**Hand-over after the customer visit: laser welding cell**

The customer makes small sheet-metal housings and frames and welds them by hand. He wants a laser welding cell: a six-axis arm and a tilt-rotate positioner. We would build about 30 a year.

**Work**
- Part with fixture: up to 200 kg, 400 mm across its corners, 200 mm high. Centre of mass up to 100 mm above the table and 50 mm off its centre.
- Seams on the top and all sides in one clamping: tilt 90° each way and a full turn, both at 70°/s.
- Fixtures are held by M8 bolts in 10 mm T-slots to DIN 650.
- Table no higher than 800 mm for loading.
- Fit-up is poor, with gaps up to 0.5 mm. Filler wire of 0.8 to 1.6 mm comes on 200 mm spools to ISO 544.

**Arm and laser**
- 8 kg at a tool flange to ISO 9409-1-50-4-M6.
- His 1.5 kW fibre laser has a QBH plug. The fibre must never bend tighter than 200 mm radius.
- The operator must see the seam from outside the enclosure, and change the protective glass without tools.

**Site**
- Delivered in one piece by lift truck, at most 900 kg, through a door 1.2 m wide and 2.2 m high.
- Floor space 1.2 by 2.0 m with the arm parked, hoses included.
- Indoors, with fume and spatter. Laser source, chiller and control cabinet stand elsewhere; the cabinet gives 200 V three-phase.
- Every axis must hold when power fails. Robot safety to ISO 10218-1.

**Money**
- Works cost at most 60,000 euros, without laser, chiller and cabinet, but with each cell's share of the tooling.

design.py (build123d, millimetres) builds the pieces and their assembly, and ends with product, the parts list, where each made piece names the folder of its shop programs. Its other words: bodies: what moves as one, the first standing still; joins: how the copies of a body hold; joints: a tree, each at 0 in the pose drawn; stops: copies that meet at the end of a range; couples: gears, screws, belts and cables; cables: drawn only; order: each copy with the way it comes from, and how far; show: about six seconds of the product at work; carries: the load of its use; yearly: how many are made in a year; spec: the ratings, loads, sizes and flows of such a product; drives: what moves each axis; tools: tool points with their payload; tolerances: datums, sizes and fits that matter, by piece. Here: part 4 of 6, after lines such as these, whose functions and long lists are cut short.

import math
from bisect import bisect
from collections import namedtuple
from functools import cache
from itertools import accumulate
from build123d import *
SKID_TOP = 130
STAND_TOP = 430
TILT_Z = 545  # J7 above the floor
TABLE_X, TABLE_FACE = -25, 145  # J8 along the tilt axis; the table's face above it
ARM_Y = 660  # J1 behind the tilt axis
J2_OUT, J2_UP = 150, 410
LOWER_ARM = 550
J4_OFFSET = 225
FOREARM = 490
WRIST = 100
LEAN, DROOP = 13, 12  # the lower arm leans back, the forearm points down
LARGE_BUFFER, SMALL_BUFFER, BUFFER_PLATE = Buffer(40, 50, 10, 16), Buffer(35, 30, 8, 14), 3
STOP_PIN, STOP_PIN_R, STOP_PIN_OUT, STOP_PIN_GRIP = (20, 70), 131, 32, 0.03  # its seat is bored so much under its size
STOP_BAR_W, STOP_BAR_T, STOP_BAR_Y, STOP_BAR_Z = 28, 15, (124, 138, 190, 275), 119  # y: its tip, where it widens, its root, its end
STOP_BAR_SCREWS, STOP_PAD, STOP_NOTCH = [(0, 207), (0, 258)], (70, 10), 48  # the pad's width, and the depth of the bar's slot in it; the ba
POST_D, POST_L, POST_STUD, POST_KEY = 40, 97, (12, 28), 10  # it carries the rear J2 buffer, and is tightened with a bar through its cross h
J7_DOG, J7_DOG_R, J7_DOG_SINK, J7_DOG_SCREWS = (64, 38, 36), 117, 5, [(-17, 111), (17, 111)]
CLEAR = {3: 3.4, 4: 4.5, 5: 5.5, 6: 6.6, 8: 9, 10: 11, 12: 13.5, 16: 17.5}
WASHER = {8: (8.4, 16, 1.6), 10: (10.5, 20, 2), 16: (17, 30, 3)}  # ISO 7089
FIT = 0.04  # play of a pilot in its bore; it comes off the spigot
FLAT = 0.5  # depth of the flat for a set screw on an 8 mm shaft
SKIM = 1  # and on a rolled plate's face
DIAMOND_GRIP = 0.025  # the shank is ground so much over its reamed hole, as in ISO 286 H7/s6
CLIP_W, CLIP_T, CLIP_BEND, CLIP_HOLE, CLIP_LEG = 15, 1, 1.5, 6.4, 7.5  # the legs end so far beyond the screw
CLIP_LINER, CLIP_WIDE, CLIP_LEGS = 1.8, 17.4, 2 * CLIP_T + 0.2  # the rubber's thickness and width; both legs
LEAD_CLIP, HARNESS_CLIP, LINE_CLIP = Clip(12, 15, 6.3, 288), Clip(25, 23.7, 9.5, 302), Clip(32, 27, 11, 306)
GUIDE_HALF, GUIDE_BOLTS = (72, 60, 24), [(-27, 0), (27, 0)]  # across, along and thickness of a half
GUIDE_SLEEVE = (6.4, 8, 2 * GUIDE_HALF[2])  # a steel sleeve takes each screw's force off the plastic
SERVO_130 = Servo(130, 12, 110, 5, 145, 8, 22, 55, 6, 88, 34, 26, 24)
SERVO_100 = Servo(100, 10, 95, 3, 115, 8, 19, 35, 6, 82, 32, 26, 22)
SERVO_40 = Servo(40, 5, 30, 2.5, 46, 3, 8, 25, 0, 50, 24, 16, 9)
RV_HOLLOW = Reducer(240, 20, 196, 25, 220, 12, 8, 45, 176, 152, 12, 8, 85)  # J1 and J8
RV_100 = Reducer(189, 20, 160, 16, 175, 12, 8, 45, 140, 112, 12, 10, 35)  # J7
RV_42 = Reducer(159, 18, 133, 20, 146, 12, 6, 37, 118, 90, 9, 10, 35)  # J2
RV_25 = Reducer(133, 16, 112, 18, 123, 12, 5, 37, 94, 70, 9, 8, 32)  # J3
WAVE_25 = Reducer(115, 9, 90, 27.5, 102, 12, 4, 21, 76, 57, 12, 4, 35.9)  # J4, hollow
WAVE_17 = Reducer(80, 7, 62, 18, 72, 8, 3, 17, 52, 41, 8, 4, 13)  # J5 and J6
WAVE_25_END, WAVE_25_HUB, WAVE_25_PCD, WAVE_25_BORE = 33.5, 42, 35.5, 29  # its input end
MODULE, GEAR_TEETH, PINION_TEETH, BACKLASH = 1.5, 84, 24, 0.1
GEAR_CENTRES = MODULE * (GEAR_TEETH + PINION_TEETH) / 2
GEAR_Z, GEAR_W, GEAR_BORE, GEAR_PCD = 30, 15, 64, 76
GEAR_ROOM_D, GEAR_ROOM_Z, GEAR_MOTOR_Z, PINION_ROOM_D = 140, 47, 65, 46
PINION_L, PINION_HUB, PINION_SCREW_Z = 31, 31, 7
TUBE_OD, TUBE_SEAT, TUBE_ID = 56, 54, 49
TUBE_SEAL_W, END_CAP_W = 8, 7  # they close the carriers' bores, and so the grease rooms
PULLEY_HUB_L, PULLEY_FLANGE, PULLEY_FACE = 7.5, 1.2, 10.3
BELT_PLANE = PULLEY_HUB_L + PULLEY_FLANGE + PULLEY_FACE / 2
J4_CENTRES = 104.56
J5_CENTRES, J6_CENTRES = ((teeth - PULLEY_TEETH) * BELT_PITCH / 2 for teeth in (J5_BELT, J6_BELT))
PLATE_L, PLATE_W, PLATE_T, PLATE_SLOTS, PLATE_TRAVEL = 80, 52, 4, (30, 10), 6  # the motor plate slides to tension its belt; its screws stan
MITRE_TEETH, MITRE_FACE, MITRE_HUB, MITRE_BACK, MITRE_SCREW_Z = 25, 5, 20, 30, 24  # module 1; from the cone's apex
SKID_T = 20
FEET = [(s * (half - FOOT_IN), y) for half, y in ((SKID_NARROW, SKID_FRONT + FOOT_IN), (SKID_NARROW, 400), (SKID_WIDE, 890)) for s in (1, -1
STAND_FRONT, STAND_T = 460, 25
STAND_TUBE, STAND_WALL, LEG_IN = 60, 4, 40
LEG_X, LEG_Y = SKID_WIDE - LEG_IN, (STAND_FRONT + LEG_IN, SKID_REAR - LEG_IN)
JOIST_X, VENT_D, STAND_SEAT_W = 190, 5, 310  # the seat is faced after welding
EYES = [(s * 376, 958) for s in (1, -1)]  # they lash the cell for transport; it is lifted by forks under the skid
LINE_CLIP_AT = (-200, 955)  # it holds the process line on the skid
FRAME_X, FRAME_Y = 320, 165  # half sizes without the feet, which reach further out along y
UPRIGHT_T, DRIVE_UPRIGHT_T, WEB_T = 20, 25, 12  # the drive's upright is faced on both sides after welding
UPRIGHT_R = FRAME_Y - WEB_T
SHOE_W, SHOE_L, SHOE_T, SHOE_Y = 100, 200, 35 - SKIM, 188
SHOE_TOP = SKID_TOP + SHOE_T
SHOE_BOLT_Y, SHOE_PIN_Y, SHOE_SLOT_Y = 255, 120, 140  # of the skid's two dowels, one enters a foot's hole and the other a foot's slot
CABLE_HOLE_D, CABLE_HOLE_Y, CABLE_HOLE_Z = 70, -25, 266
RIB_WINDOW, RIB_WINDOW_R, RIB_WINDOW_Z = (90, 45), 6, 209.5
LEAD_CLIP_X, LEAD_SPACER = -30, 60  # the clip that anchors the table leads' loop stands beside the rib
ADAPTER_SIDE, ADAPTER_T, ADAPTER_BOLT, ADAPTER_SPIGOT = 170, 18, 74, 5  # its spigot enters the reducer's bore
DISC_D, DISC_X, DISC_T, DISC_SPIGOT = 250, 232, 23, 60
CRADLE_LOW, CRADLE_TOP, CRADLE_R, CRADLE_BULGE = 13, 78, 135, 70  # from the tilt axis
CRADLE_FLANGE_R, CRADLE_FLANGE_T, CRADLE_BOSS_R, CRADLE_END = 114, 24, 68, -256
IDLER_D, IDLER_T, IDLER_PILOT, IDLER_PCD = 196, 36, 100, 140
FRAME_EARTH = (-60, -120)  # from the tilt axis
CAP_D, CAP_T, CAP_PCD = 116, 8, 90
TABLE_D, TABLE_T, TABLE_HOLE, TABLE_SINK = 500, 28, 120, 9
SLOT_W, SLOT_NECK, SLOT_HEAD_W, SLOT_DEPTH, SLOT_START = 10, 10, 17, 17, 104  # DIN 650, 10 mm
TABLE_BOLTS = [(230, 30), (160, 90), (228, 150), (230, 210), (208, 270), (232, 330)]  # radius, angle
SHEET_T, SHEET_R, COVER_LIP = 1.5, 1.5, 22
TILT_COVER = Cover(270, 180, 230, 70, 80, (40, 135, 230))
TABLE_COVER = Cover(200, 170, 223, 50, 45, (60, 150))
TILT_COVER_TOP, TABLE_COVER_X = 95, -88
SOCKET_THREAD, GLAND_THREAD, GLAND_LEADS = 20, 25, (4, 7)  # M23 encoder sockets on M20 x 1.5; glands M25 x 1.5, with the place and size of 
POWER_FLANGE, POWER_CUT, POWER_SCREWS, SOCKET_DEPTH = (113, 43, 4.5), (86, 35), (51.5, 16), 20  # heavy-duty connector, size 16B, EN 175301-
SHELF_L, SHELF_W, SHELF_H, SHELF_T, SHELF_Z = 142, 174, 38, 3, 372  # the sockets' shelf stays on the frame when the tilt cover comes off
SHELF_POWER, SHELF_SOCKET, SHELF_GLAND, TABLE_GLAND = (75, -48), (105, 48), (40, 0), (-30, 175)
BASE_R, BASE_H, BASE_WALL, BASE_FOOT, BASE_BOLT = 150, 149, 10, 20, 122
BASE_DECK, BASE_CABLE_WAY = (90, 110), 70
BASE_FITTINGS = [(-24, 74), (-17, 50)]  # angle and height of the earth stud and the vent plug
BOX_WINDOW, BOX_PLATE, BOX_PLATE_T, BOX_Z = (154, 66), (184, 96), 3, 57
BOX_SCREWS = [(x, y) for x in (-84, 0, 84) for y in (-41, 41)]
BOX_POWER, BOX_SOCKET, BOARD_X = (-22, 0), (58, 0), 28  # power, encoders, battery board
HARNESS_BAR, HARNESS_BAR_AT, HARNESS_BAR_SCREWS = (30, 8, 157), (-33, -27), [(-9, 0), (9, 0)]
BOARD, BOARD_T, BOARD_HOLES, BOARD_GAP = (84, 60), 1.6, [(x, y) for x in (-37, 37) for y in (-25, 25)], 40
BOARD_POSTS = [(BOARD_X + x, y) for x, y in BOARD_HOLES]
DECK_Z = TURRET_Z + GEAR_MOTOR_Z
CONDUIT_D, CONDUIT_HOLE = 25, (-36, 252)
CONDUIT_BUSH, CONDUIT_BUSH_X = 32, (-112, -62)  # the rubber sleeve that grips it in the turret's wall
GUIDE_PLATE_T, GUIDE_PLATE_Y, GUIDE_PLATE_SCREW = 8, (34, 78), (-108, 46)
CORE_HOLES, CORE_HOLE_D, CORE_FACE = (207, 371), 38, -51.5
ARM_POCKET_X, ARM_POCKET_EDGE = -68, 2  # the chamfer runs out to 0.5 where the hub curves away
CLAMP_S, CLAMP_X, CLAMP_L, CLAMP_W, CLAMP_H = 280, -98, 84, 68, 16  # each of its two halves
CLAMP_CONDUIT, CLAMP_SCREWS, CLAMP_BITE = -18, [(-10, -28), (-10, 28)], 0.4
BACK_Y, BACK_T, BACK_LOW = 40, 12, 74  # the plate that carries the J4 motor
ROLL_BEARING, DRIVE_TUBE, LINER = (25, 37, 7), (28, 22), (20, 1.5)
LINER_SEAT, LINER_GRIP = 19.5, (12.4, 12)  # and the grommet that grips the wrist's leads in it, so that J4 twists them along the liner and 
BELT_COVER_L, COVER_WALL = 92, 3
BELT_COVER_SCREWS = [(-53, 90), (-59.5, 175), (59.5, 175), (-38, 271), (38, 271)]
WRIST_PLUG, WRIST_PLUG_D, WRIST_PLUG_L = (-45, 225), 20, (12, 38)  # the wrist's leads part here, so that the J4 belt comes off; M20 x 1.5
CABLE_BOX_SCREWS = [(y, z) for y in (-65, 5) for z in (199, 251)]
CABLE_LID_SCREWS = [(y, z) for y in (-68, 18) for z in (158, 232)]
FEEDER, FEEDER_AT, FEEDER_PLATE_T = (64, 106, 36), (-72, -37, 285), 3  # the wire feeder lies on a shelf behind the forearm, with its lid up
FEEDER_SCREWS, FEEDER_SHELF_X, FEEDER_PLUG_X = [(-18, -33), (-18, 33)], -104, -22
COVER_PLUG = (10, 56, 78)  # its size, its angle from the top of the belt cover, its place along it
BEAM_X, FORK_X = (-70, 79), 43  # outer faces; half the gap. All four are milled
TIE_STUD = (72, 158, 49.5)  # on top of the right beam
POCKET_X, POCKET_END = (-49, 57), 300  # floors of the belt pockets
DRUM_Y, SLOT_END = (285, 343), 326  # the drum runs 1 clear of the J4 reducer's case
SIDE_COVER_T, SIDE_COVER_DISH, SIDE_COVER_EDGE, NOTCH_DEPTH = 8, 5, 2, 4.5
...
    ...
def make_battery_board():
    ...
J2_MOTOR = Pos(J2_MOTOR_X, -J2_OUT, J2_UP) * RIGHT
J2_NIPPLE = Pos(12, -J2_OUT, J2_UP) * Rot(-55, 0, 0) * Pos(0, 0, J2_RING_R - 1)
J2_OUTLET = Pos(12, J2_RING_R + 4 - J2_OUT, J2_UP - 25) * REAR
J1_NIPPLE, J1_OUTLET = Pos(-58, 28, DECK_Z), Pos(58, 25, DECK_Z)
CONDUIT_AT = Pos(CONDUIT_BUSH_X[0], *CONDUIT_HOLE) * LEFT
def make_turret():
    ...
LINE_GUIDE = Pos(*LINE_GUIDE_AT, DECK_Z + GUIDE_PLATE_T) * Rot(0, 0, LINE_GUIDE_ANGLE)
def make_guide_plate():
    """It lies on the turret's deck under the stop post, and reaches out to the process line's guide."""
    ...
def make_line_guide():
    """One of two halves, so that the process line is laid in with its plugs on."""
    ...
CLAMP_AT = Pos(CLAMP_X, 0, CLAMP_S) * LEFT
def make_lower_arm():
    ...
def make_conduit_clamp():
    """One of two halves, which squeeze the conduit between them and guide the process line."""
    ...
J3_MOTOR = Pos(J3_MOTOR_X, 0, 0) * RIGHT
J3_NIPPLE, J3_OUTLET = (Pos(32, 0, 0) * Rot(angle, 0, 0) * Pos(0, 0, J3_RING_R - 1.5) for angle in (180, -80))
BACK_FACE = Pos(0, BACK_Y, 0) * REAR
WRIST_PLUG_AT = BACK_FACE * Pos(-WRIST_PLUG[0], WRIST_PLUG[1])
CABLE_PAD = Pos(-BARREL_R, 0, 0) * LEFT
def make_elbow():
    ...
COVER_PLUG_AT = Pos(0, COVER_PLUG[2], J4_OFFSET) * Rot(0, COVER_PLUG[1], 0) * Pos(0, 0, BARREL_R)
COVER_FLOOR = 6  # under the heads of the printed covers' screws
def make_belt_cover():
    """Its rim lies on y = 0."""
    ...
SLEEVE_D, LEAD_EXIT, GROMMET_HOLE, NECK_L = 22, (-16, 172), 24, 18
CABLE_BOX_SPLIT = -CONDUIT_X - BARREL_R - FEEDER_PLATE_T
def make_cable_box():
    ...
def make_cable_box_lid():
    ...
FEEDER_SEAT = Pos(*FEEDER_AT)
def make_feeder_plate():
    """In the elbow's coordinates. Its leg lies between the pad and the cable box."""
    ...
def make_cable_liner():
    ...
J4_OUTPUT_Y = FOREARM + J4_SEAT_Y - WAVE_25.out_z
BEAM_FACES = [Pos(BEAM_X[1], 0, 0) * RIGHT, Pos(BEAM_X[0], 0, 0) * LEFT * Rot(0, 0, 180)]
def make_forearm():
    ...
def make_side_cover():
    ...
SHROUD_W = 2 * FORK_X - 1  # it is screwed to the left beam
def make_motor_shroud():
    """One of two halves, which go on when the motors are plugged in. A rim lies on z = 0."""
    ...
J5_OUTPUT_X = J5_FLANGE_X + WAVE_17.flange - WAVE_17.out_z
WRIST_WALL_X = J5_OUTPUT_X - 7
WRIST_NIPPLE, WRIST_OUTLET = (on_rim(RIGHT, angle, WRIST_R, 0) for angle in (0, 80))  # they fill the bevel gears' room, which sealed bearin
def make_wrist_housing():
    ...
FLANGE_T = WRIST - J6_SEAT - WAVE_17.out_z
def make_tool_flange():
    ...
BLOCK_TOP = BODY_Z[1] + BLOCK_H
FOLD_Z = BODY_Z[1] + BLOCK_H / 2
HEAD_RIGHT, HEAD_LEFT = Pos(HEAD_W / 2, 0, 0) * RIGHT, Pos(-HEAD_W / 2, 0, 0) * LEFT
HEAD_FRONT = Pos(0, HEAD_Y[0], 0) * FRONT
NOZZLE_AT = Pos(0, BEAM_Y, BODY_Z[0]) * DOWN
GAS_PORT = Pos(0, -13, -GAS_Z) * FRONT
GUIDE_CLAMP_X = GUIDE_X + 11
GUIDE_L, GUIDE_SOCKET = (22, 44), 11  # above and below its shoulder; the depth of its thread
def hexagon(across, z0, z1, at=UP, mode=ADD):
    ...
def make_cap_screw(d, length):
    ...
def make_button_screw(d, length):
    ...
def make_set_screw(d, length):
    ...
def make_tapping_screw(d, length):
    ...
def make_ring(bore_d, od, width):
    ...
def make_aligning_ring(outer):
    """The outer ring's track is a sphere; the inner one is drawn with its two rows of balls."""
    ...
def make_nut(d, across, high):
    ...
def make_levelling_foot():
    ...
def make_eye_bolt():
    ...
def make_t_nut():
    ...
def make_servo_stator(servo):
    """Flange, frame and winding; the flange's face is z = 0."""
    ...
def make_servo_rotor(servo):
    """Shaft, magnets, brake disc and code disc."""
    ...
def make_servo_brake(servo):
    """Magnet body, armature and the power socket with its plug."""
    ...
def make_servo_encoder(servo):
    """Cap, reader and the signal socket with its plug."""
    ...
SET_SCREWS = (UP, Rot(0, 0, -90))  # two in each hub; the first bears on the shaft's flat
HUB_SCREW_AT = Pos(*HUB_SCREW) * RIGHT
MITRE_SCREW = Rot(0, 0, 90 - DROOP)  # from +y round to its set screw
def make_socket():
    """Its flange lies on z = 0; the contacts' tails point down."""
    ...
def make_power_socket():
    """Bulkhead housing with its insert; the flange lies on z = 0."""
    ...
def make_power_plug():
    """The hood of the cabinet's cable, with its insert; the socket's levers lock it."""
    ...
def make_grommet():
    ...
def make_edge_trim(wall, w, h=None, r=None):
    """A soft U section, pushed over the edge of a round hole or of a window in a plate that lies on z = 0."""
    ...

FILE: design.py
@cache
def make_gland():
    apart, d = GLAND_LEADS
    with BuildPart() as gland:
        turned([(20, -8), (GLAND_THREAD, -8), (GLAND_THREAD, 0), (28, 0), (28, 22, 4), (0, 22), (0, 8), (20, 8)])
        hexagon(30, 0.5, 5)
        rod(20, -8, 8, mode=CUT)
        rod(d, 0, 22, UP, [(-apart, 0), (apart, 0)], CUT)
    return gland.part


@cache
def make_wrist_connector():
    """Socket and plug, mated; the socket's flange lies on z = 0."""
    inside, outside = WRIST_PLUG_L
    with BuildPart() as connector:
        turned([(0, -inside), (WRIST_PLUG_D, -inside), (WRIST_PLUG_D, 0), (24, 0), (24, 3), (18, 3), (18, 8), (21, 8), (21, 22), (17, 24), (17, outside), (0, outside)])
    return connector.part


def clip_rise(clip):
    """From the face that it is screwed to, to the line's axis."""
    return clip.d / 2 + CLIP_LINER + CLIP_T


@cache
def make_clip_band(clip):
    r, b, end = clip_rise(clip) - CLIP_T / 2, CLIP_BEND + CLIP_T / 2, clip.screw + CLIP_LEG  # to the middle of the band: the loop, the upper leg's bend
    zl, zu = clip_rise(clip), CLIP_LEGS - CLIP_T / 2
    fall = math.asin((zl - zu - b) / (r + b))
    xb = (r + b) * math.cos(fall)
    deg = math.degrees(fall)
    with BuildPart() as band:
        with BuildLine(Plane.XZ) as path:
            Line((end, CLIP_T / 2), (0, CLIP_T / 2))
            CenterArc((0, zl), r, -90, -270 - deg)
            CenterArc((xb, zu + b), b, 180 - deg, 90 + deg)
            Line((xb, zu), (end, zu))
        with BuildSketch(Plane(origin=(end, 0, CLIP_T / 2), x_dir=(0, 1, 0), z_dir=(-1, 0, 0))):
            Rectangle(CLIP_W, CLIP_T)
        sweep(path=path.line)
        with Locations((clip.screw, 0)):
            Cylinder(CLIP_HOLE / 2, 10, mode=Mode.SUBTRACT)
        fillet(band.edges().filter_by(Axis.Z).group_by(Axis.X)[-1], 0.4 * CLIP_W)  # the legs' rounded ends
    return band.part


@cache
def make_clip_liner(clip):
    with BuildPart() as liner:
        with BuildSketch(Plane.YZ) as channel:  # a channel that grips the band's edges
            with Locations((0, (CLIP_T + CLIP_LINER - 0.8) / 2)):
                Rectangle(CLIP_WIDE, CLIP_T + CLIP_LINER + 0.8)
            with Locations((0, CLIP_T / 2)):
                Rectangle(CLIP_W + 0.1, CLIP_T + 0.1, mode=Mode.SUBTRACT)
            with Locations((0, -0.5)):
                Rectangle(CLIP_W - 4, 1.2, mode=Mode.SUBTRACT)
        extrude(amount=clip.run)
        revolve(channel.sketch, axis=Axis((0, 0, clip_rise(clip)), (0, 1, 0)), revolution_arc=clip.arc)
        split(bisect_by=Plane.XY)  # the screw presses the lips flat on the face below
    return liner.part


@cache
def make_o_ring(bore_d, cord):
    with BuildPart() as ring:
        Torus((bore_d + cord) / 2, cord / 2)
    return ring.part


@cache
def make_window_seal():
    """A C section with a spring in it. Its rim lies under the drawer's top, so the roof rides up its ramp and presses the lip down."""
    bore_d, od, high = WINDOW_SEAL
    with BuildPart() as seal:
        turned([(bore_d, 0), (od, 0), (od, high - 0.7), (bore_d + 1, high), (bore_d, high), (bore_d, high - 0.5), (od - 1, high - 1.1), (od - 1, 0.5), (bore_d, 0.5)])
    return seal.part


@cache
def make_tube_seal():
    """DIN 3760 A; its back is z = 0, and its lip faces the grease. The rubber coat is oversize."""
    od, w = RV_HOLLOW.bore + 0.3, TUBE_SEAL_W
    with BuildPart() as seal:
        turned([(TUBE_OD + 3, 0), (od, 0), (od, 1 - w), (od - 1.5, -w), (od - 5, -w), (od - 5, -2), (TUBE_OD + 8, -2), (TUBE_OD + 6, 1 - w), (TUBE_OD + 2, 1 - w), (TUBE_OD, 2.5 - w)])
    return seal.part


@cache
def make_end_cap(bore_d):
    """A steel cup whose rubber coat, 0.7 thick, is squeezed by a fifth; drawn as one piece"""
    od, w = bore_d + 0.3, END_CAP_W
    with BuildPart() as cap:
        turned([(0, 0), (od, 0), (od, 1 - w), (od - 1.5, -w), (od - 5, -w), (od - 5, -2), (0, -2)])
    return cap.part


@cache
def make_hole_plug(d):
    with BuildPart() as cap:
        turned([(0, 2), (d + 2, 2), (d + 6, 0), (d + 0.4, 0), (d + 0.4, -4), (d - 1.5, -6), (d - 4, -6), (d - 4, 0), (0, 0)])
    return cap.part


@cache
def make_fitting(thread, across, high, way=0.0, length=5):
    """A screwed-in nipple, plug or hose fitting: its hexagon stands on z = 0."""
    with BuildPart() as fitting:
        turned([(way, -length), (thread, -length), (thread, 0), (0.75 * across, 0), (0.6 * across, 0.6 * high), (0.8 * across, 0.8 * high), (0.6 * across, high), (way, high)])
        hexagon(across, 0, 0.35 * high)
        if way:
            rod(way, -length, high, mode=CUT)
    return fitting.part


@cache
def make_board_spacer():
    with BuildPart() as spacer:
        hexagon(5.5, 0, BOARD_GAP)
        rod(3, 0, BOARD_GAP, mode=CUT)
    return spacer.part


@cache
def make_liner_coupling():
    with BuildPart() as coupling:
        turned([(2.5, -10), (6, -10), (6, 0), (12, 0), (20, 14), (20, 40), (12, 68), (2.5, 68)])
    return coupling.part


@cache
def make_liner_fitting():
    """Its nut squeezes a ferrule on the liner, which ends on a shoulder."""
    high, length = LINER_FITTING
    with BuildPart() as fitting:
        rod(LINER_THREAD, -length, 0)
        hexagon(14, 0, 5)
        rod(12, 5, 8)
        hexagon(14, 8, high)
        rod(WIRE_TUBE_BORE, -length, high, mode=CUT)
        rod(WIRE_LINER_D, LINER_STOP, high, mode=CUT)
    return fitting.part


@cache
def make_optic(thickness, focal=None):
    """A window, or a lens whose flat is z = 0."""
    with BuildPart() as glass:
        rod(OPTIC_D, 0, thickness)
        if focal:
            radius, r = (LENS_INDEX - 1) * focal, LENS_APERTURE / 2
            top = thickness + radius - math.sqrt(radius ** 2 - r ** 2)
            with BuildSketch(Plane.XZ):
                with BuildLine():
                    TangentArc((0, top), (r, thickness), tangent=(1, 0))
                    Polyline((r, thickness), (0, thickness), (0, top))
                make_face()
            revolve()
    return glass.part


@cache
def make_retaining_ring():
    with BuildPart() as ring:
        turned([(BEAM_BORE, 0), (CELL_THREAD, 0), (CELL_THREAD, RETAINER_T), (BEAM_BORE, RETAINER_T)])
        slab((-CELL_THREAD / 2 + 0.6, CELL_THREAD / 2 - 0.6), (-0.5, 0.5), (0, 0.8), CUT)  # for its key
    return ring.part


@cache
def make_dichroic():
    with BuildPart() as glass:
        slab(*[(-side / 2, side / 2) for side in DICHROIC_SIZE], (-WINDOW_T, 0))  # its mirror face is z = 0
    return glass.part


@cache
def make_scanner():
    """Galvo motor in its case, with the wobble mirror."""
    depth, length, high = SCANNER
    at = HEAD_LEFT * Pos(-sum(HEAD_Y) / 2, BLOCK_TOP + 4 - high / 2)
    with BuildPart() as scanner:
        extrude(pad(length, high, 3, at), depth)
        chamfer(scanner.faces().sort_by(Axis.X)[0].edges(), 1.5)
        holes(HEAD_LEFT * Pos(0, 0, depth), from_left(SCANNER_SCREWS), CLEAR[4], depth)
        holes(HEAD_LEFT, from_left(SCANNER_PINS), 4, 0, 6)
        rod(12, -10, 0, Pos(*SCANNER_PLUG))
        rod(10, 0, 10, Pos(*SCANNER_INPUT))
        mirror_at = Pos(0, FIBRE_Y, FOLD_Z) * Rot(45, 0, 0)
        rod(4, -HEAD_W / 2 - 1, -7, mirror_at * Pos(0, 0, -1) * RIGHT)
        with Locations(mirror_at * Pos(0, 0, -1)):
            Box(20, 24, 2)
    return scanner.part


@cache
def make_camera_lens():
    with BuildPart() as lens:
        turned([(0, -4), (25, -4), (25, 0), (31, 0), (31, 8), (29, 8), (29, CAMERA_TUBE_L - 5), (33, CAMERA_TUBE_L - 5), (33, CAMERA_TUBE_L), (25.4, CAMERA_TUBE_L), (25.4, CAMERA_TUBE_L + 4), (0, CAMERA_TUBE_L + 4)])  # C-mount
    return lens.part


@cache
def make_camera():
    w, d, h = CAMERA
    with BuildPart() as camera:
        extrude(pad(w, d, 4), h)
        chamfer(camera.faces().sort_by(Axis.Z)[-1].edges(), 2)
        bore(DOWN, 25.4, 6)
        rod(12, h, h + 10, UP, [(-9, 0), (9, 0)])
    return camera.part


@cache
def make_monitor():
    """Its back lies on z = 0."""
    w, d, h = MONITOR
    spots = [(x - MONITOR_AT[0], z - MONITOR_AT[1]) for x, z in MONITOR_SCREWS]
    with BuildPart() as monitor:
        extrude(pad(w, h, 3), d)
        chamfer(monitor.faces().sort_by(Axis.Z)[-1].edges(), 1)
        extrude(pad(w - 24, h - 20, 1, Pos(0, 0, d)), -2, mode=CUT)
        holes(Pos(0, 0, d), spots, CLEAR[3], d)
        holes(Pos(0, 0, d), spots, 6, 5)
        rod(10, -8, 0, UP, [(MONITOR_PLUG_X - MONITOR_AT[0], 0)])
    return monitor.part


@cache
def make_monitor_screen():
    w, d, h = MONITOR
    with BuildPart() as screen:
        extrude(pad(w - 24, h - 20, 1, Pos(0, 0, d - 2)), 1)
    return screen.part


def lidded_box(lid, length, high, depth):
    """A case under the face lid, with the seam and the screws of its lid."""
    extrude(pad(length, high, 4, lid), -depth)
    extrude(pad(length + 2, high + 2, 4, lid * Pos(0, 0, -3)), -0.6, mode=CUT)
    extrude(pad(length - 1.2, high - 1.2, 3.4, lid * Pos(0, 0, -3)), -0.6)
    holes(lid, [(x * (length / 2 - 8), y * (high / 2 - 7)) for x in (-1, 0, 1) for y in (-1, 1)], 5, 1.5)


@cache
def make_scanner_driver():
    (x0, x1), (y0, y1), top = DRIVER_X, DRIVER_Y, -BRACKET_T
    with BuildPart() as driver:
        lidded_box(Pos(x1, (y0 + y1) / 2, top - DRIVER_H / 2) * RIGHT, y1 - y0, DRIVER_H, x1 - x0)
        holes(Pos(0, 0, top), DRIVER_SCREWS, 5, 10)
        rod(12, -10, 0, Pos(*DRIVER_SIGNAL))
        rod(8, -10, 0, Pos(*DRIVER_SUPPLY))
        rod(12, 0, 8, Pos(*DRIVER_OUTPUT))
    return driver.part


FEEDER_OUTLET, FEEDER_INLET = Pos(0, -FEEDER[1] / 2, FEEDER[2] / 2) * FRONT, Pos(0, FEEDER[1] / 2, FEEDER[2] / 2) * REAR
FEEDER_PLUG = FEEDER_OUTLET * Pos(FEEDER_PLUG_X, 0)


@cache
def make_wire_feeder():
    """It stands on z = 0; the wire runs straight through it. Its inlet is a push-in fitting for the liner from the spool."""
    with BuildPart() as feeder:
        lidded_box(Pos(0, 0, FEEDER[2]) * Rot(0, 0, 90), FEEDER[1], FEEDER[0], FEEDER[2])
        rod(5, 0, 10, UP, FEEDER_SCREWS, CUT)
        bore(FEEDER_OUTLET, LINER_THREAD, LINER_FITTING[1] + 2)
        rod(12, 0, 10, FEEDER_INLET)
        rod(8, 0, 10, FEEDER_PLUG)
    return feeder.part


JACKET_PORTS = [Pos(s * JACKET[0] / 2, 0, JACKET_Z) * turn for s, turn in ((-1, LEFT), (1, RIGHT))]


@cache
def make_fibre_socket():
    """With the fibre's plug locked in it; water runs round the fibre's end."""
    width, depth, high = JACKET
    with BuildPart() as socket:
        turned([(14, -SOCKET_THREAD_L), (20, -SOCKET_THREAD_L), (20, 0), (28, 0), (28, 14), (24, 14), (24, 22), (16, 25), (14, FIBRE_SOCKET_L), (0, FIBRE_SOCKET_L), (0, 22), (10, 22)])
        extrude(pad(width, depth, 3, Pos(0, 0, JACKET_Z)), high / 2, both=True)
        turned([(8, JACKET_Z - 4), (14, JACKET_Z - 4), (14, JACKET_Z + 4), (8, JACKET_Z + 4)], mode=CUT)
        for port in JACKET_PORTS:
            bore(port, 5, 6)
            bore(port, 3.5, 9)
    return socket.part


@cache
def make_nozzle_tip():
    with BuildPart() as tip:
        turned([(7, -8), (10, -8), (10, 0), (13, 0), (12, 8), (8, TIP_L), (5, TIP_L)])
    return tip.part


LOCK_L = 12


@cache
def make_lock_knob():
    with BuildPart() as knob:
        turned([(0, -LOCK_L), (4, -LOCK_L), (5, 0.5 - LOCK_L), (5, 0), (12, 0), (12, 2), (28, 2), (28, 17, 3), (0, 17)])
    return knob.part


@cache
def make_buffer(buffer):
    """It is bonded to its stud's plate."""
    with BuildPart() as cushion:
        turned([(0, BUFFER_PLATE), (buffer.d, BUFFER_PLATE), (buffer.d, buffer.high, 1), (0, buffer.high)])
    return cushion.part


@cache
def make_buffer_stud(buffer):
    with BuildPart() as plate:
        turned([(0, -buffer.stud_l), (buffer.stud - 1.6, -buffer.stud_l), (buffer.stud, 0.8 - buffer.stud_l), (buffer.stud, 0), (buffer.d, 0), (buffer.d, BUFFER_PLATE), (0, BUFFER_PLATE)])
    return plate.part


@cache
def make_dowel(d, length):
    with BuildPart() as pin:
        turned([(0, 0), (d - 0.8, 0), (d, 0.8), (d, length - 0.8), (d - 0.8, length), (0, length)])
    return pin.part


@cache
def make_diamond_pin(size):
    """Its round shank is pressed in below z = 0; the head's lands look along y."""
    d, head, half = size.d, size.d - FIT, size.land / 2
    land = math.sqrt((head / 2) ** 2 - half ** 2)
    with BuildPart() as pin:
        turned([(0, -size.shank), (d - 0.8, -size.shank), (d + DIAMOND_GRIP, 0.8 - size.shank), (d + DIAMOND_GRIP, 0), (head, 0), (head, size.head - 0.8), (d - 0.8, size.head), (0, size.head)])
        for side in (1, -1):
            extrude(outline([(side * x, y) for x, y in ((half, land), (0.35 * d, 0), (half, -land), (d, -d), (d, d))]), size.head, mode=CUT)
    return pin.part


# ================================================================ where everything stands
BASE = Pos(0, ARM_Y, STAND_TOP - SKIM)  # the turret shares it
LOWER = BASE * Pos(0, -J2_OUT, J2_UP) * Rot(-LEAN, 0, 0)
ELBOW = LOWER * Pos(0, 0, LOWER_ARM) * Rot(LEAN + DROOP, 0, 0)
FORE = ELBOW * Pos(0, -FOREARM, J4_OFFSET)
HAND = FORE * Rot(-DROOP, 0, 0)
TOOL = HAND * Pos(0, 0, -WRIST)
CRADLE = Pos(0, 0, TILT_Z)
TABLE = CRADLE * Pos(TABLE_X, 0, TABLE_FACE)
SKID = Pos(0, 0, SKID_TOP)


def on(at, spots=((0, 0),), z=0.0):
    return [at * Pos(x, y, z) for x, y in spots]


SEAT = {1: BASE * J1_SEAT, 2: BASE * J2_SEAT, 3: ELBOW * J3_SEAT, 4: ELBOW * J4_SEAT, 5: FORE * J5_SEAT, 6: HAND * J6_SEAT_AT, 7: J7_SEAT, 8: CRADLE * J8_SEAT}
OUTPUT = {**SEAT, **{j: LOWER * at for j, at in ARM_HUBS.items()}, 5: HAND * J5_SEAT}  # turned with the driven link
UNIT = {1: RV_HOLLOW, 2: RV_42, 3: RV_25, 4: WAVE_25, 5: WAVE_17, 6: WAVE_17, 7: RV_100, 8: RV_HOLLOW}
SERVO = {1: SERVO_100, 2: SERVO_130, 3: SERVO_100, 4: SERVO_40, 5: SERVO_40, 6: SERVO_40, 7: SERVO_130, 8: SERVO_100}
PLATE = {4: ELBOW * J4_PLATE, 5: FORE * J5_PLATE, 6: FORE * J6_PLATE}
DRIVE_FACE = Pos(FRAME_X, 0, TILT_Z) * RIGHT
ADAPTER = DRIVE_FACE * Pos(0, 0, -SKIM)
MOTOR = {1: SEAT[1] * Pos(GEAR_CENTRES, 0, -GEAR_MOTOR_Z) * Rot(0, 0, -90), 2: BASE * J2_MOTOR * Rot(0, 180, 0) * Rot(0, 0, 90), 3: ELBOW * J3_MOTOR * Rot(0, 180, 0) * Rot(0, 0, 90),
         4: PLATE[4], 5: PLATE[5], 6: PLATE[6], 7: ADAPTER * Pos(0, 0, ADAPTER_T) * DOWN, 8: SEAT[8] * Pos(GEAR_CENTRES, 0, -GEAR_MOTOR_Z) * Rot(0, 0, 90)}
ROTOR = {j: at * Rot(0, 0, 180 / PINION_TEETH if j in (1, 8) else 0) for j, at in MOTOR.items()}
LARGE, MEDIUM, SMALL, HOLLOW = (2, 7), (1, 3, 8), (4, 5, 6), (1, 8)  # the axes that share a servo or a reducer
INPUT_L, DRAW_BOLT = {2: 18, 3: 40, 7: 14}, {2: 30, 3: 50, 7: 25}  # input gears, beyond the motor's shaft
INPUT = {j: ROTOR[j] * Pos(0, 0, SERVO[j].shaft_l) for j in INPUT_L}

GEAR = {j: SEAT[j] * Pos(0, 0, -GEAR_Z - GEAR_W) for j in HOLLOW}
PINION = {j: ROTOR[j] * Pos(0, 0, SERVO_100.shaft_l - PINION_L) for j in HOLLOW}

MOTOR_PULLEY = {j: PLATE[j] * Pos(0, 0, PLATE_T + 1) for j in SMALL}
DRIVEN_PULLEY = {j: MOTOR_PULLEY[j] * Pos(-centres, 0, 0) for j, centres in ((4, J4_CENTRES), (5, J5_CENTRES), (6, J6_CENTRES))}
BELT = {j: at * Pos(0, 0, BELT_PLANE) for j, at in MOTOR_PULLEY.items()}
DRIVE_TUBE_AT = SEAT[4] * Pos(0, 0, -WAVE_25_END) * DOWN
ROLL_BEARING_AT = ELBOW * BACK_FACE * Pos(0, J4_OFFSET, -ROLL_BEARING[2])
CARTRIDGE = FORE * Pos(POCKET_X[0], 0, 0) * RIGHT
WRIST_BEARING_AT = HAND * Pos(WRIST_X[0] + 1, 0, 0) * RIGHT
SHAFT_BEARINGS = [CARTRIDGE * Pos(0, 0, z) for z in (CARTRIDGE_L - SHAFT_BEARING[2], -4)]
MITRES = [HAND * DOWN * Rot(0, 0, 180), HAND * LEFT * Rot(0, 0, 90)]
FLANGE = SEAT[6] * Pos(0, 0, WAVE_17.out_z)
SIDE_COVERS = [FORE * face for face in BEAM_FACES]
SHROUDS = [FORE * Pos(-FORK_X, 0, 0) * RIGHT * half for half in (UP, Pos(0, 0, SHROUD_W) * DOWN)]
CABLE_BOX = ELBOW * CABLE_PAD * Pos(0, 0, FEEDER_PLATE_T)
WIRE_FEEDER = ELBOW * FEEDER_SEAT

DISC = CRADLE * Pos(DISC_X, 0, 0) * RIGHT
TILT_DOG = DISC * Pos(0, 0, DISC_T - J7_DOG_SINK)
STOP_BAR = BASE * Pos(0, 0, STOP_BAR_Z)
LARGE_BUFFERS = [BASE * POST_AT * Pos(0, 0, POST_L), BASE * J2_FRONT_SEAT]
SMALL_BUFFERS = [ELBOW * at for at in J3_SEATS] + [at * BLOCK_SEAT for at in J7_BLOCKS]
IDLER = CRADLE * Pos(UPRIGHT_T - FRAME_X, 0, 0) * RIGHT
IDLER_SHAFT = IDLER * Pos(0, 0, IDLER_SEAT)
IDLER_CAP = IDLER * Pos(0, 0, -UPRIGHT_T) * DOWN
TILT_COVER_AT = CRADLE * Pos(FRAME_X, 0, TILT_COVER_TOP) * Rot(0, 90, 0)
TABLE_COVER_AT = CRADLE * Pos(TABLE_COVER_X, 0, CRADLE_LOW) * DOWN
T_NUTS = [TABLE * Rot(0, 0, angle) * Pos(r, 0, -SLOT_NECK) for r, angle in TABLE_BOLTS]
SHOE_SPOTS = corners(FRAME_X - SHOE_W / 2, SHOE_BOLT_Y)
RAIL_Z = STAND_TOP - STAND_T - STAND_TUBE / 2
GUSSET_X = (FRAME_X - WEB_T, FRAME_X - SHOE_W, SHOE_W - FRAME_X - WEB_T, -FRAME_X)

CONNECTOR_PLATE = BASE * BOX_FACE
BOARD_AT = CONNECTOR_PLATE * Pos(BOARD_X, 0, -BOARD_GAP) * Rot(0, 180, 0)
SHELF = Pos(FRAME_X, 0, SHELF_Z)
SOCKETS = [CONNECTOR_PLATE * Pos(*BOX_SOCKET, BOX_PLATE_T), SHELF * Pos(*SHELF_SOCKET) * DOWN]
SOCKET_NUTS = [at * Pos(0, 0, -wall) * DOWN for at, wall in zip(SOCKETS, (BOX_PLATE_T, SHELF_T))]
POWER_SOCKETS = [CONNECTOR_PLATE * Pos(*BOX_POWER, BOX_PLATE_T), SHELF * Pos(*SHELF_POWER) * DOWN]
GLANDS = [SHELF * Pos(*SHELF_GLAND) * DOWN * Rot(0, 0, 90), TABLE_COVER_AT * Pos(0, *TABLE_GLAND) * LEFT]
NIPPLES = [BASE * J1_NIPPLE, BASE * J2_NIPPLE * Pos(0, 0, 0.9), ELBOW * J3_NIPPLE * Pos(0, 0, 0.9), ADAPTER * ADAPTER_NIPPLE, CRADLE * CRADLE_NIPPLE, HAND * WRIST_NIPPLE]
OUTLETS = [BASE * J1_OUTLET, BASE * J2_OUTLET, ELBOW * J3_OUTLET * Pos(0, 0, 0.9), ADAPTER * ADAPTER_OUTLET, CRADLE * CRADLE_OUTLET, HAND * WRIST_OUTLET]
EARTH_STUDS, EARTH_L = [BASE * base_wall(*BASE_FITTINGS[0]) * Pos(0, 0, 0.2), DRIVE_FACE * Pos(*FRAME_EARTH)], 18
GROMMET = CABLE_BOX * Pos(-LEAD_EXIT[0], LEAD_EXIT[1], COVER_WALL)
HARNESS_BUSH, HARNESS_BUSH_L = BASE * Pos(0, 0, DECK_Z) * DOWN, 14
HARNESS_BAR_END = CONNECTOR_PLATE * Pos(*HARNESS_BAR_AT)
CLIPS = {"Harness": HARNESS_BAR_END * HARNESS_TAP * Pos(-HARNESS_CLIP.screw, 0), "Line": SKID * Pos(*LINE_CLIP_AT), "Lead": SKID * Pos(LEAD_CLIP_X, CABLE_HOLE_Y, LEAD_SPACER) * Rot(0, 0, 90)}
CLIP_SIZE = {"Harness": HARNESS_CLIP, "Line": LINE_CLIP, "Lead": LEAD_CLIP}
LINE_GUIDES = [BASE * LINE_GUIDE * half for half in (UP, Pos(0, 0, 2 * GUIDE_HALF[2]) * DOWN)]
DRIVE_UPRIGHT, CENTRE_RIB = CRADLE * Pos(FRAME_X - DRIVE_UPRIGHT_T, 0, 0) * RIGHT, Pos(-WEB_T / 2, 0, 0) * RIGHT
CARRIER_FACE = {j: OUTPUT[j] * Pos(0, 0, UNIT[j].out_z) for j in UNIT}
HUB_WASHERS = {j: on(CARRIER_FACE[j], output_spots(UNIT[j]), ARM_FACE_X - ARM_POCKET_X) for j in (2, 3)}  # they spread the heads' load on the aluminium
IDLER_WASHERS = on(IDLER_CAP, circle_of(IDLER_PCD, 6))
SPOOL = BASE * Pos(SPOOL_X, 0, 0) * RIGHT
SPINDLE = SPOOL * Pos(*SPINDLE_AT, SPOOL_T)
PINS = on(SPOOL, GUARD_PINS, SPOOL_T)
LINER_COUPLING = PINS[0] * Pos(0, PIN_D / 2, LINER_AT) * REAR

NOZZLE = TOOL * NOZZLE_AT
COLLIMATOR = TOOL * Pos(0, FIBRE_Y, BLOCK_TOP)
CAMERA_LENS = TOOL * Pos(0, BEAM_Y, BLOCK_TOP)
FIBRE_SOCKET = COLLIMATOR * Pos(0, 0, COLLIMATOR_L + SOCKET_RING_T + SOCKET_GAP)
OPTICS = TOOL * Pos(0, BEAM_Y, OPTICS_Z)  # window, spacer, lens, sleeve
DRAWER_WINDOW = TOOL * Pos(0, BEAM_Y, DRAWER_Z[1] - WINDOW_SEAL_SET - WINDOW_T)
OPTIC_RINGS = on(COLLIMATOR, z=COLLIMATING_Z - LENS_T - OPTIC_GAP / 2) + on(TOOL, [(0, BEAM_Y)], BODY_Z[1] - OPTIC_GAP / 2)
FOCUS_RINGS = [COLLIMATOR * Pos(0, 0, FOCUS_PIN_Z + z) for z in (-FOCUS_PIN[0] / 2 - FOCUS_RING[1], FOCUS_PIN[0] / 2)]
DICHROIC = TOOL * Pos(0, BEAM_Y, FOLD_Z) * Rot(-135, 0, 0)
SCANNER_PINS_AT = [TOOL * Plane((-HEAD_W / 2, *spot), Vector(0, *SCANNER_PINS[1]) - Vector(0, *SCANNER_PINS[0]), (-1, 0, 0)).location for spot in SCANNER_PINS]  # x runs along their line of centres
MONITOR_BACK = TOOL * HEAD_FRONT * Pos(*MONITOR_AT)
GUIDE = TOOL * Pos(GUIDE_X, BEAM_Y, GUIDE_Z + GUIDE_CLAMP_T / 2)
LINER_FITTINGS = [WIRE_FEEDER * FEEDER_OUTLET, GUIDE * Pos(0, 0, GUIDE_L[0])]
HOSE_FITTINGS = [TOOL * HEAD_RIGHT * Pos(*WATER_AT), TOOL * HEAD_LEFT * Pos(-WATER_AT[0], WATER_AT[1]), NOZZLE * GAS_PORT, *[FIBRE_SOCKET * port for port in JACKET_PORTS]]


def case_screws(j, length):
    return ("ISO4762", UNIT[j].screw, length, on(SEAT[j], flange_spots(UNIT[j]), UNIT[j].flange))


def output_screws(j, length, through):
    return ("ISO4762", UNIT[j].out_screw, length, on(OUTPUT[j], output_spots(UNIT[j]), UNIT[j].out_z + through))


def motor_screws(j, length):
    return ("ISO4762", SERVO[j].screw, length, on(MOTOR[j] * DOWN, servo_spots(SERVO[j]), SERVO[j].flange))


def clip_screw(name, length):
    return ("ISO4762", 6, length, on(CLIPS[name], [(CLIP_SIZE[name].screw, 0)], CLIP_LEGS))


def set_screw(d, length, at, z, shaft):
    """Its tip bears on the shaft, on the +y side of at."""
    return ("ISO4026", d, length, [at * Pos(0, shaft / 2 + length, z) * REAR])


def hub_screws(length, at, z):
    """The pair that holds a hub on an 8 mm shaft."""
    return ("ISO4026", 4, length, [set_screw(4, length, at * turn, z, shaft)[3][0] for turn, shaft in zip(SET_SCREWS, (8 - 2 * FLAT, 8))])


# name: standard, thread, length, places. All that sit in the drives or ride on the arm get medium thread locker.
SCREWS = {
    "Frame bolt": ("ISO4762", 16, 55, on(Pos(0, 0, SHOE_TOP + WASHER[16][2]), SHOE_SPOTS)),
    "Base bolt": ("ISO4762", 16, 40, on(BASE, corners(BASE_BOLT, BASE_BOLT), BASE_FOOT + WASHER[16][2])),
    "J1 case screw": case_screws(1, 35), "J2 case screw": case_screws(2, 35), "J3 case screw": case_screws(3, 30), "J4 case screw": case_screws(4, 16),
    "J5 case screw": ("ISO4762", 3, 12, on(SEAT[5] * DOWN, flange_spots(WAVE_17))), "J6 case screw": case_screws(6, 12), "J7 case screw": case_screws(7, 40), "J8 case screw": case_screws(8, 35),
    "J1 output screw": output_screws(1, 30, BASE_OUTPUT_Z - BASE_DECK[0]), "J2 output screw": output_screws(2, 35, ARM_FACE_X - ARM_POCKET_X + WASHER[10][2]), "J3 output screw": output_screws(3, 30, ARM_FACE_X - ARM_POCKET_X + WASHER[8][2]),
    "J4 output screw": output_screws(4, 20, J4_OUTPUT_Y - SLOT_END), "J5 output screw": output_screws(5, 14, J5_OUTPUT_X - WRIST_WALL_X), "J6 output screw": output_screws(6, 16, FLANGE_T - 4.5),
    "J7 output screw": output_screws(7, 25, DISC_T - DISC_RECESS - 10.5), "J8 output screw": output_screws(8, 25, TABLE_T - TABLE_RECESS - TABLE_SINK),
    **{f"J{j} motor screw": motor_screws(j, 8 if j in SMALL else 25) for j in MOTOR},
    **{f"J{j} draw bolt": ("ISO4762", 6, DRAW_BOLT[j], on(INPUT[j], z=INPUT_L[j])) for j in INPUT},
    **{f"J{j} gear screw": ("ISO4762", 5, 16, on(GEAR[j] * DOWN, circle_of(GEAR_PCD, 6), -5.5)) for j in HOLLOW},
    **{f"J{j} pinion set screw": set_screw(5, 6, PINION[j], PINION_SCREW_Z, SERVO_100.shaft) for j in HOLLOW},
    **{f"J{j} plate screw": ("ISO4762", 4, 10, on(PLATE[j], corners(*PLATE_SLOTS), PLATE_T)) for j in SMALL},
    **{f"J{j} motor set screw": hub_screws(8, MOTOR_PULLEY[j], PULLEY_HUB_L / 2) for j in SMALL},
    **{f"J{j} pulley set screw": hub_screws(8, DRIVEN_PULLEY[j], PULLEY_HUB_L / 2) for j in (5, 6)},
    "Roll pulley screw": ("ISO4762", 3, 16, [DRIVEN_PULLEY[4] * HUB_SCREW_AT]),
    "J6 mitre set screw": hub_screws(6, MITRES[0] * MITRE_SCREW, MITRE_SCREW_Z), "Cross mitre set screw": hub_screws(6, MITRES[1] * MITRE_SCREW, MITRE_SCREW_Z),
    "Drive tube screw": ("ISO4762", 3, 10, on(DRIVE_TUBE_AT, circle_of(WAVE_25_PCD, 6), 5)),
    "Cartridge screw": ("ISO4762", 4, 10, on(CARTRIDGE * DOWN, circle_of(CARTRIDGE_PCD, 4, 45), 4)),
    "Adapter screw": ("ISO4762", 8, 35, on(ADAPTER, corners(ADAPTER_BOLT, ADAPTER_BOLT), ADAPTER_T)),
    "Cradle screw": ("ISO4762", 12, 45, on(DISC * Rot(0, 180, 0), cradle_spots(), CRADLE_FLANGE_T)),
    "Idler housing screw": ("ISO4762", 10, 35, on(IDLER_CAP, circle_of(IDLER_PCD, 6), WASHER[10][2])),
    "Idler bolt": ("ISO4762", 12, 100, on(IDLER_SHAFT * DOWN, z=6)),
    "Idler cap screw": ("ISO4762", 5, 16, on(IDLER_CAP, circle_of(CAP_PCD, 4, 45), CAP_T)),
    "Table bolt": ("ISO4762", 8, 35, [at * Pos(0, 0, 35 + SLOT_NECK - SLOT_DEPTH) for at in T_NUTS]),  # parked: its tip jacks the nut against the lips until a fixture goes under its head
    "Tilt cover screw": ("ISO7380", 5, 10, on(TILT_COVER_AT, cover_spots(TILT_COVER), SHEET_T)),
    "Table cover screw": ("ISO7380", 5, 10, on(TABLE_COVER_AT, cover_spots(TABLE_COVER), SHEET_T)),
    "Connector plate screw": ("ISO4762", 4, 10, on(CONNECTOR_PLATE, BOX_SCREWS, BOX_PLATE_T)),
    "Shelf screw": ("ISO4762", 6, 20, on(DRIVE_FACE, SHELF_TAPS, SHELF_T)),
    "Power socket screw": ("ISO4762", 4, 8, [spot for at in POWER_SOCKETS for spot in on(at, power_spots(0, 0), POWER_FLANGE[2])]),
    "Spacer screw": ("ISO4762", 3, 10, on(CONNECTOR_PLATE, BOARD_POSTS, BOX_PLATE_T)),
    "Board screw": ("ISO4762", 3, 8, on(BOARD_AT, BOARD_HOLES, BOARD_T)),
    "Conduit clamp screw": ("ISO4762", 5, 40, on(LOWER * CLAMP_AT, CLAMP_SCREWS, 2 * CLAMP_H)),
    "Harness clip screw": clip_screw("Harness", 10), "Line clip screw": clip_screw("Line", 14), "Lead clip screw": clip_screw("Lead", 75),
    "Harness bar screw": ("ISO4762", 4, 12, on(HARNESS_BAR_END, HARNESS_BAR_SCREWS, BOX_PLATE_T)),
    "Guide plate screw": ("ISO4762", 8, 25, on(BASE, [GUIDE_PLATE_SCREW], DECK_Z + GUIDE_PLATE_T)),
    "Line guide screw": ("ISO4762", 6, 55, on(LINE_GUIDES[0], GUIDE_BOLTS, 2 * GUIDE_HALF[2])),
    "Stop bar screw": ("ISO4762", 10, 30, on(STOP_BAR, STOP_BAR_SCREWS, STOP_BAR_T)),
    "Tilt dog screw": ("ISO4762", 12, 45, on(TILT_DOG, J7_DOG_SCREWS, J7_DOG[2] + J7_DOG_SINK - 13)),
    "Belt cover screw": ("ISO4762", 4, 14, on(ELBOW * BACK_FACE, [(-x, z) for x, z in BELT_COVER_SCREWS], COVER_FLOOR)),
    "Cable box screw": ("ISO4762", 4, 16, on(CABLE_BOX, from_left(CABLE_BOX_SCREWS), COVER_FLOOR)),
    "Cable lid screw": ("TAPPING", 2.9, 16, on(CABLE_BOX, from_left(CABLE_LID_SCREWS), CABLE_BOX_SPLIT + COVER_FLOOR)),
    "Feeder screw": ("ISO4762", 5, 10, [at * DOWN for at in on(WIRE_FEEDER, FEEDER_SCREWS, -FEEDER_PLATE_T)]),
    "Right cover screw": ("ISO4762", 4, 12, on(SIDE_COVERS[0], SIDE_COVER_SCREWS, SIDE_COVER_T - NOTCH_DEPTH)),
    "Left cover screw": ("ISO4762", 4, 12, on(SIDE_COVERS[1], SIDE_COVER_SCREWS, SIDE_COVER_T - NOTCH_DEPTH)),
    "Shroud screw": ("TAPPING", 2.9, 16, on(CARTRIDGE * DOWN, SHROUD_SCREWS)),
    "Spool arm screw": ("ISO4762", 8, 35, on(BASE, [(x, SPOOL_ARM_Y) for x in SPOOL_ARM_SCREWS], DECK_Z + SPOOL_ARM[1])),
    "Spindle screw": ("ISO4762", 6, 14, on(SPINDLE * DOWN, circle_of(SPINDLE_PCD, 3), SPOOL_T)),
    "Guard pin screw": ("ISO4762", 6, 20, [at * DOWN * Pos(0, 0, SPOOL_T) for at in PINS]),
    "Bracket screw": ("ISO4762", 6, 20, on(TOOL * DOWN, circle_of(FLANGE_PCD, 4, 45), BRACKET_T)),
    "Driver screw": ("ISO4762", 5, 20, on(TOOL, DRIVER_SCREWS)),
    "Head mounting screw": ("ISO4762", 5, 20, on(TOOL, HEAD_SCREWS)),
    "Side plate screw": ("ISO4762", 5, 16, on(TOOL * HEAD_RIGHT, SIDE_PLATE_SCREWS, SIDE_PLATE_T - 5.5)),
    "Mirror block screw": ("ISO4762", 3, 45, on(TOOL, BLOCK_SCREWS, BLOCK_TOP - 4)),
    "Scanner screw": ("ISO4762", 4, 70, on(TOOL * HEAD_LEFT, from_left(SCANNER_SCREWS), SCANNER[0])),
    "Monitor screw": ("ISO4762", 3, 35, on(TOOL * HEAD_FRONT, MONITOR_SCREWS, MONITOR[1] - 5)),
    "Nozzle screw": ("ISO4762", 3, 12, on(NOZZLE, circle_of(NOZZLE_PCD, 4, 45), 5)),
    "Guide clamp screw": ("ISO4762", 4, 40, on(TOOL * Pos(GUIDE_CLAMP_X - 7, 0, 0) * RIGHT, [(y, GUIDE_Z) for y in GUIDE_SCREWS])),
    "Guide set screw": set_screw(4, 6, GUIDE * Rot(0, 0, -90), -GUIDE_CLAMP_T / 2, 8 - FIT),
}


def screws(name):
    standard, d, length, places = SCREWS[name]
    screw = {"ISO4762": make_cap_screw, "ISO7380": make_button_screw, "ISO4026": make_set_screw, "TAPPING": make_tapping_screw}[standard](d, length)
    return [at * screw for at in places]


if __name__ == "__main__":
    assembly = Compound(children=[
        SKID * make_skid_plate(),  # Skid plate-1
        *[Pos(x, y, SKID_TOP - SKID_T) * Rot(0, 0, (0 if x > 0 else 90) if y > 0 else (-90 if x > 0 else 180)) * make_foot_pad() for x, y in FEET],  # Foot pad
        *[Pos(x, y, 0) * make_levelling_foot() for x, y in FEET],  # Levelling foot
        *[at * make_nut(16, 24, 14.8) for at in on(SKID, FEET)],  # Foot nut
        *[Pos(x, y, SKID_TOP) * Rot(0, 0, 0 if y > ARM_Y else 180) * make_stand_leg() for y in LEG_Y for x in (LEG_X, -LEG_X)],  # Stand leg
        *[Pos(-LONG_RAIL_L / 2, y, RAIL_Z) * RIGHT * make_long_rail() for y in LEG_Y],  # Long rail
        *[Pos(x, LEG_Y[0] + STAND_TUBE / 2, RAIL_Z) * REAR * make_short_rail() for x in (LEG_X, -LEG_X, JOIST_X, -JOIST_X)],  # Short rail
        Pos(0, ARM_Y, STAND_TOP) * make_stand_top(),  # Stand top-1
        *[Pos(x, y, STAND_TOP) * Rot(0, 0, 15) * make_eye_bolt() for x, y in EYES],  # Eye bolt
        DRIVE_UPRIGHT * make_drive_upright(),  # Drive upright-1
        CRADLE * Pos(-FRAME_X, 0, 0) * RIGHT * make_idler_upright(),  # Idler upright-1
        *[Pos(0, y, 0) * FRONT * make_u_plate() for y in (-UPRIGHT_R, FRAME_Y)],  # U plate
        CENTRE_RIB * make_centre_rib(),  # Centre rib-1
        CENTRE_RIB * Pos(0, RIB_WINDOW_Z) * make_edge_trim(WEB_T, *RIB_WINDOW, RIB_WINDOW_R),  # Window trim-1
        DRIVE_UPRIGHT * Pos(CABLE_HOLE_Y, CABLE_HOLE_Z - TILT_Z) * make_edge_trim(DRIVE_UPRIGHT_T, CABLE_HOLE_D),  # Hole trim-1
        *[Pos(x, y, SKID_TOP) * Rot(0, 0, 180 if y > 0 else 0) * make_frame_foot() for x, y in corners(FRAME_X - SHOE_W / 2, SHOE_Y)],  # Frame foot

        *[Pos(x, FRAME_Y, SHOE_TOP) * RIGHT * make_gusset() for x in GUSSET_X],  # Gusset
        *[Pos(x + WEB_T, -FRAME_Y, SHOE_TOP) * LEFT * make_gusset() for x in GUSSET_X],  # Gusset
        *[at * make_ring(*WASHER[16]) for at in on(Pos(0, 0, SHOE_TOP), SHOE_SPOTS) + on(BASE, corners(BASE_BOLT, BASE_BOLT), BASE_FOOT)],  # Washer
        ADAPTER * make_motor_adapter(),  # Motor adapter-1
        DISC * make_drive_disc(),  # Drive disc-1
        CRADLE * make_cradle(),  # Cradle-1
        IDLER * make_idler_housing(),  # Idler housing-1
        IDLER_SHAFT * make_idler_shaft(),  # Idler shaft-1
        IDLER_SHAFT * make_aligning_ring(outer=False),  # Idler bearing inner ring-1
        IDLER_SHAFT * make_aligning_ring(outer=True),  # Idler bearing outer ring-1
        IDLER_CAP * make_idler_cap(),  # Idler cap-1
        TABLE * make_table(),  # Table-1
        CARRIER_FACE[8] * make_table_cap(),  # Table cap-1
        *[at * make_t_nut() for at in T_NUTS],  # T nut
        TILT_COVER_AT * make_tilt_cover_wrap(),  # Tilt cover wrap-1
        TILT_COVER_AT * make_tilt_cover_front(),  # Tilt cover front-1
        TILT_COVER_AT * make_tilt_cover_rear(),  # Tilt cover rear-1
        TABLE_COVER_AT * make_table_cover_wrap(),  # Table cover wrap-1
        TABLE_COVER_AT * make_table_cover_front(),  # Table cover front-1
        TABLE_COVER_AT * make_table_cover_rear(),  # Table cover rear-1
        SHELF * make_socket_shelf(),  # Socket shelf-1
        *[at * make_gland() for at in GLANDS],  # Cable gland
        *[at * Pos(0, 0, -wall) * DOWN * make_nut(GLAND_THREAD, 32, 5) for at, wall in zip(GLANDS, (SHELF_T, SHEET_T))],  # Gland nut
        *[at * make_power_socket() for at in POWER_SOCKETS],  # Power socket
        POWER_SOCKETS[0] * make_power_plug(),  # Power plug-1
        *[at * make_socket() for at in SOCKETS],  # Socket
        *[at * make_nut(SOCKET_THREAD, 24, 4) for at in SOCKET_NUTS],  # Socket nut
        BASE * J1_STOP * DOWN * make_dowel(*STOP_PIN),  # Stop pin-1
        STOP_BAR * make_stop_bar(),  # Stop bar-1
        BASE * POST_AT * make_stop_post(),  # Stop post-1
        TILT_DOG * make_tilt_dog(),  # Tilt dog-1
        *[at * make_buffer_block() for at in J7_BLOCKS],  # Buffer block
        *[at * make_buffer(LARGE_BUFFER) for at in LARGE_BUFFERS],  # Large buffer
        *[at * make_buffer_stud(LARGE_BUFFER) for at in LARGE_BUFFERS],  # Large buffer stud
        *[at * make_buffer(SMALL_BUFFER) for at in SMALL_BUFFERS],  # Small buffer
        *[at * make_buffer_stud(SMALL_BUFFER) for at in SMALL_BUFFERS],  # Small buffer stud
        BASE * make_base(),  # Base-1
        *[at * make_fitting(8, 17, 16, length=EARTH_L) for at in EARTH_STUDS],  # Earth stud
        BASE * base_wall(*BASE_FITTINGS[1]) * Pos(0, 0, 0.2) * make_fitting(8, 19, 12, length=10),  # Vent plug-1
        SKID * Pos(*CLIP_TAPS[1]) * make_ring(6.4, 12, LEAD_SPACER),  # Clip spacer-1
        CLIPS["Lead"] * make_clip_band(LEAD_CLIP),  # Lead clip band-1
        CLIPS["Lead"] * make_clip_liner(LEAD_CLIP),  # Lead clip liner-1
        CLIPS["Line"] * make_clip_band(LINE_CLIP),  # Line clip band-1
        CLIPS["Line"] * make_clip_liner(LINE_CLIP),  # Line clip liner-1
        CLIPS["Harness"] * make_clip_band(HARNESS_CLIP),  # Harness clip band-1
        CLIPS["Harness"] * make_clip_liner(HARNESS_CLIP),  # Harness clip liner-1
        HARNESS_BAR_END * make_harness_bar(),  # Harness bar-1
        HARNESS_BUSH * make_ring(HARNESS_CLIP.d, TUBE_ID + 0.6, HARNESS_BUSH_L),  # Harness grommet-1
        BASE * CONDUIT_AT * DOWN * make_ring(CONDUIT_D, CONDUIT_BUSH + 0.6, CONDUIT_BUSH_X[1] - CONDUIT_BUSH_X[0]),  # Conduit grommet-1
        CONNECTOR_PLATE * make_connector_plate(),  # Connector plate-1
        *[at * make_board_spacer() for at in on(CONNECTOR_PLATE, BOARD_POSTS, -BOARD_GAP)],  # Board spacer
        BOARD_AT * make_battery_board(),  # Battery board-1
        BASE * make_turret(),  # Turret-1
        BASE * Pos(0, 0, DECK_Z) * make_guide_plate(),  # Guide plate-1
        *[at * make_line_guide() for at in LINE_GUIDES],  # Line guide
        *[at * make_ring(*GUIDE_SLEEVE) for at in on(LINE_GUIDES[0], GUIDE_BOLTS)],  # Guide sleeve
        LOWER * make_lower_arm(),  # Lower arm-1
        *[LOWER * Pos(CORE_FACE, 0, s) * RIGHT * make_hole_plug(CORE_HOLE_D) for s in CORE_HOLES],  # Core cap
        *[LOWER * CLAMP_AT * half * make_conduit_clamp() for half in (UP, Pos(0, 0, 2 * CLAMP_H) * DOWN)],  # Conduit clamp
        ELBOW * make_elbow(),  # Elbow-1
        ELBOW * Pos(0, BACK_Y, 0) * make_belt_cover(),  # Belt cover-1
        ELBOW * Pos(0, BACK_Y, 0) * COVER_PLUG_AT * make_hole_plug(COVER_PLUG[0]),  # Cover plug-1
        ELBOW * make_feeder_plate(),  # Feeder plate-1
        WIRE_FEEDER * make_wire_feeder(),  # Wire feeder-1
        *[at * make_liner_fitting() for at in LINER_FITTINGS],  # Liner fitting
        CABLE_BOX * make_cable_box(),  # Cable box-1
        CABLE_BOX * make_cable_box_lid(),  # Cable box lid-1
        GROMMET * make_grommet(),  # Grommet-1
        ELBOW * WRIST_PLUG_AT * make_wrist_connector(),  # Wrist connector-1
        FORE * make_forearm(),  # Forearm-1
        FORE * Pos(0, SLOT_END, 0) * REAR * make_cable_liner(),  # Cable liner-1
        FORE * Pos(0, SLOT_END, 0) * REAR * make_ring(LINER_GRIP[0], LINER[0] - 2 * LINER[1] + 0.6, LINER_GRIP[1]),  # Liner grommet-1
        *[at * make_side_cover() for at in SIDE_COVERS],  # Side cover
        FORE * Pos(*TIE_STUD) * make_fitting(5, 8, 16, length=6),  # Tie stud-1
        *[at * make_motor_shroud() for at in SHROUDS],  # Motor shroud
        HAND * make_wrist_housing(),  # Wrist housing-1
        FLANGE * make_tool_flange(),  # Tool flange-1
        *[at * make_fitting(6, 8, 13, 1.5) for at in NIPPLES],  # Grease nipple
        *[at * make_fitting(6, 8, 5, length=6) for at in OUTLETS],  # Grease outlet screw
        *[CARRIER_FACE[j] * make_tube_seal() for j in HOLLOW],  # Tube seal
        *[CARRIER_FACE[j] * make_end_cap(RV_42.bore) for j in LARGE],  # Large end cap
        CARRIER_FACE[3] * make_end_cap(RV_25.bore),  # Small end cap-1
        *[at * make_ring(*WASHER[10]) for at in HUB_WASHERS[2] + IDLER_WASHERS],  # Large washer
        *[at * make_ring(*WASHER[8]) for at in HUB_WASHERS[3]],  # Small washer
        *[MOTOR[j] * make_servo_stator(SERVO_130) for j in LARGE],  # Large servo stator
        *[ROTOR[j] * make_servo_rotor(SERVO_130) for j in LARGE],  # Large servo rotor
        *[MOTOR[j] * make_servo_brake(SERVO_130) for j in LARGE],  # Large servo brake
        *[MOTOR[j] * make_servo_encoder(SERVO_130) for j in LARGE],  # Large servo encoder
        *[MOTOR[j] * make_servo_stator(SERVO_100) for j in MEDIUM],  # Medium servo stator
        *[ROTOR[j] * make_servo_rotor(SERVO_100) for j in MEDIUM],  # Medium servo rotor
        *[MOTOR[j] * make_servo_brake(SERVO_100) for j in MEDIUM],  # Medium servo brake
        *[MOTOR[j] * make_servo_encoder(SERVO_100) for j in MEDIUM],  # Medium servo encoder
        *[MOTOR[j] * make_servo_stator(SERVO_40) for j in SMALL],  # Small servo stator
        *[ROTOR[j] * make_servo_rotor(SERVO_40) for j in SMALL],  # Small servo rotor
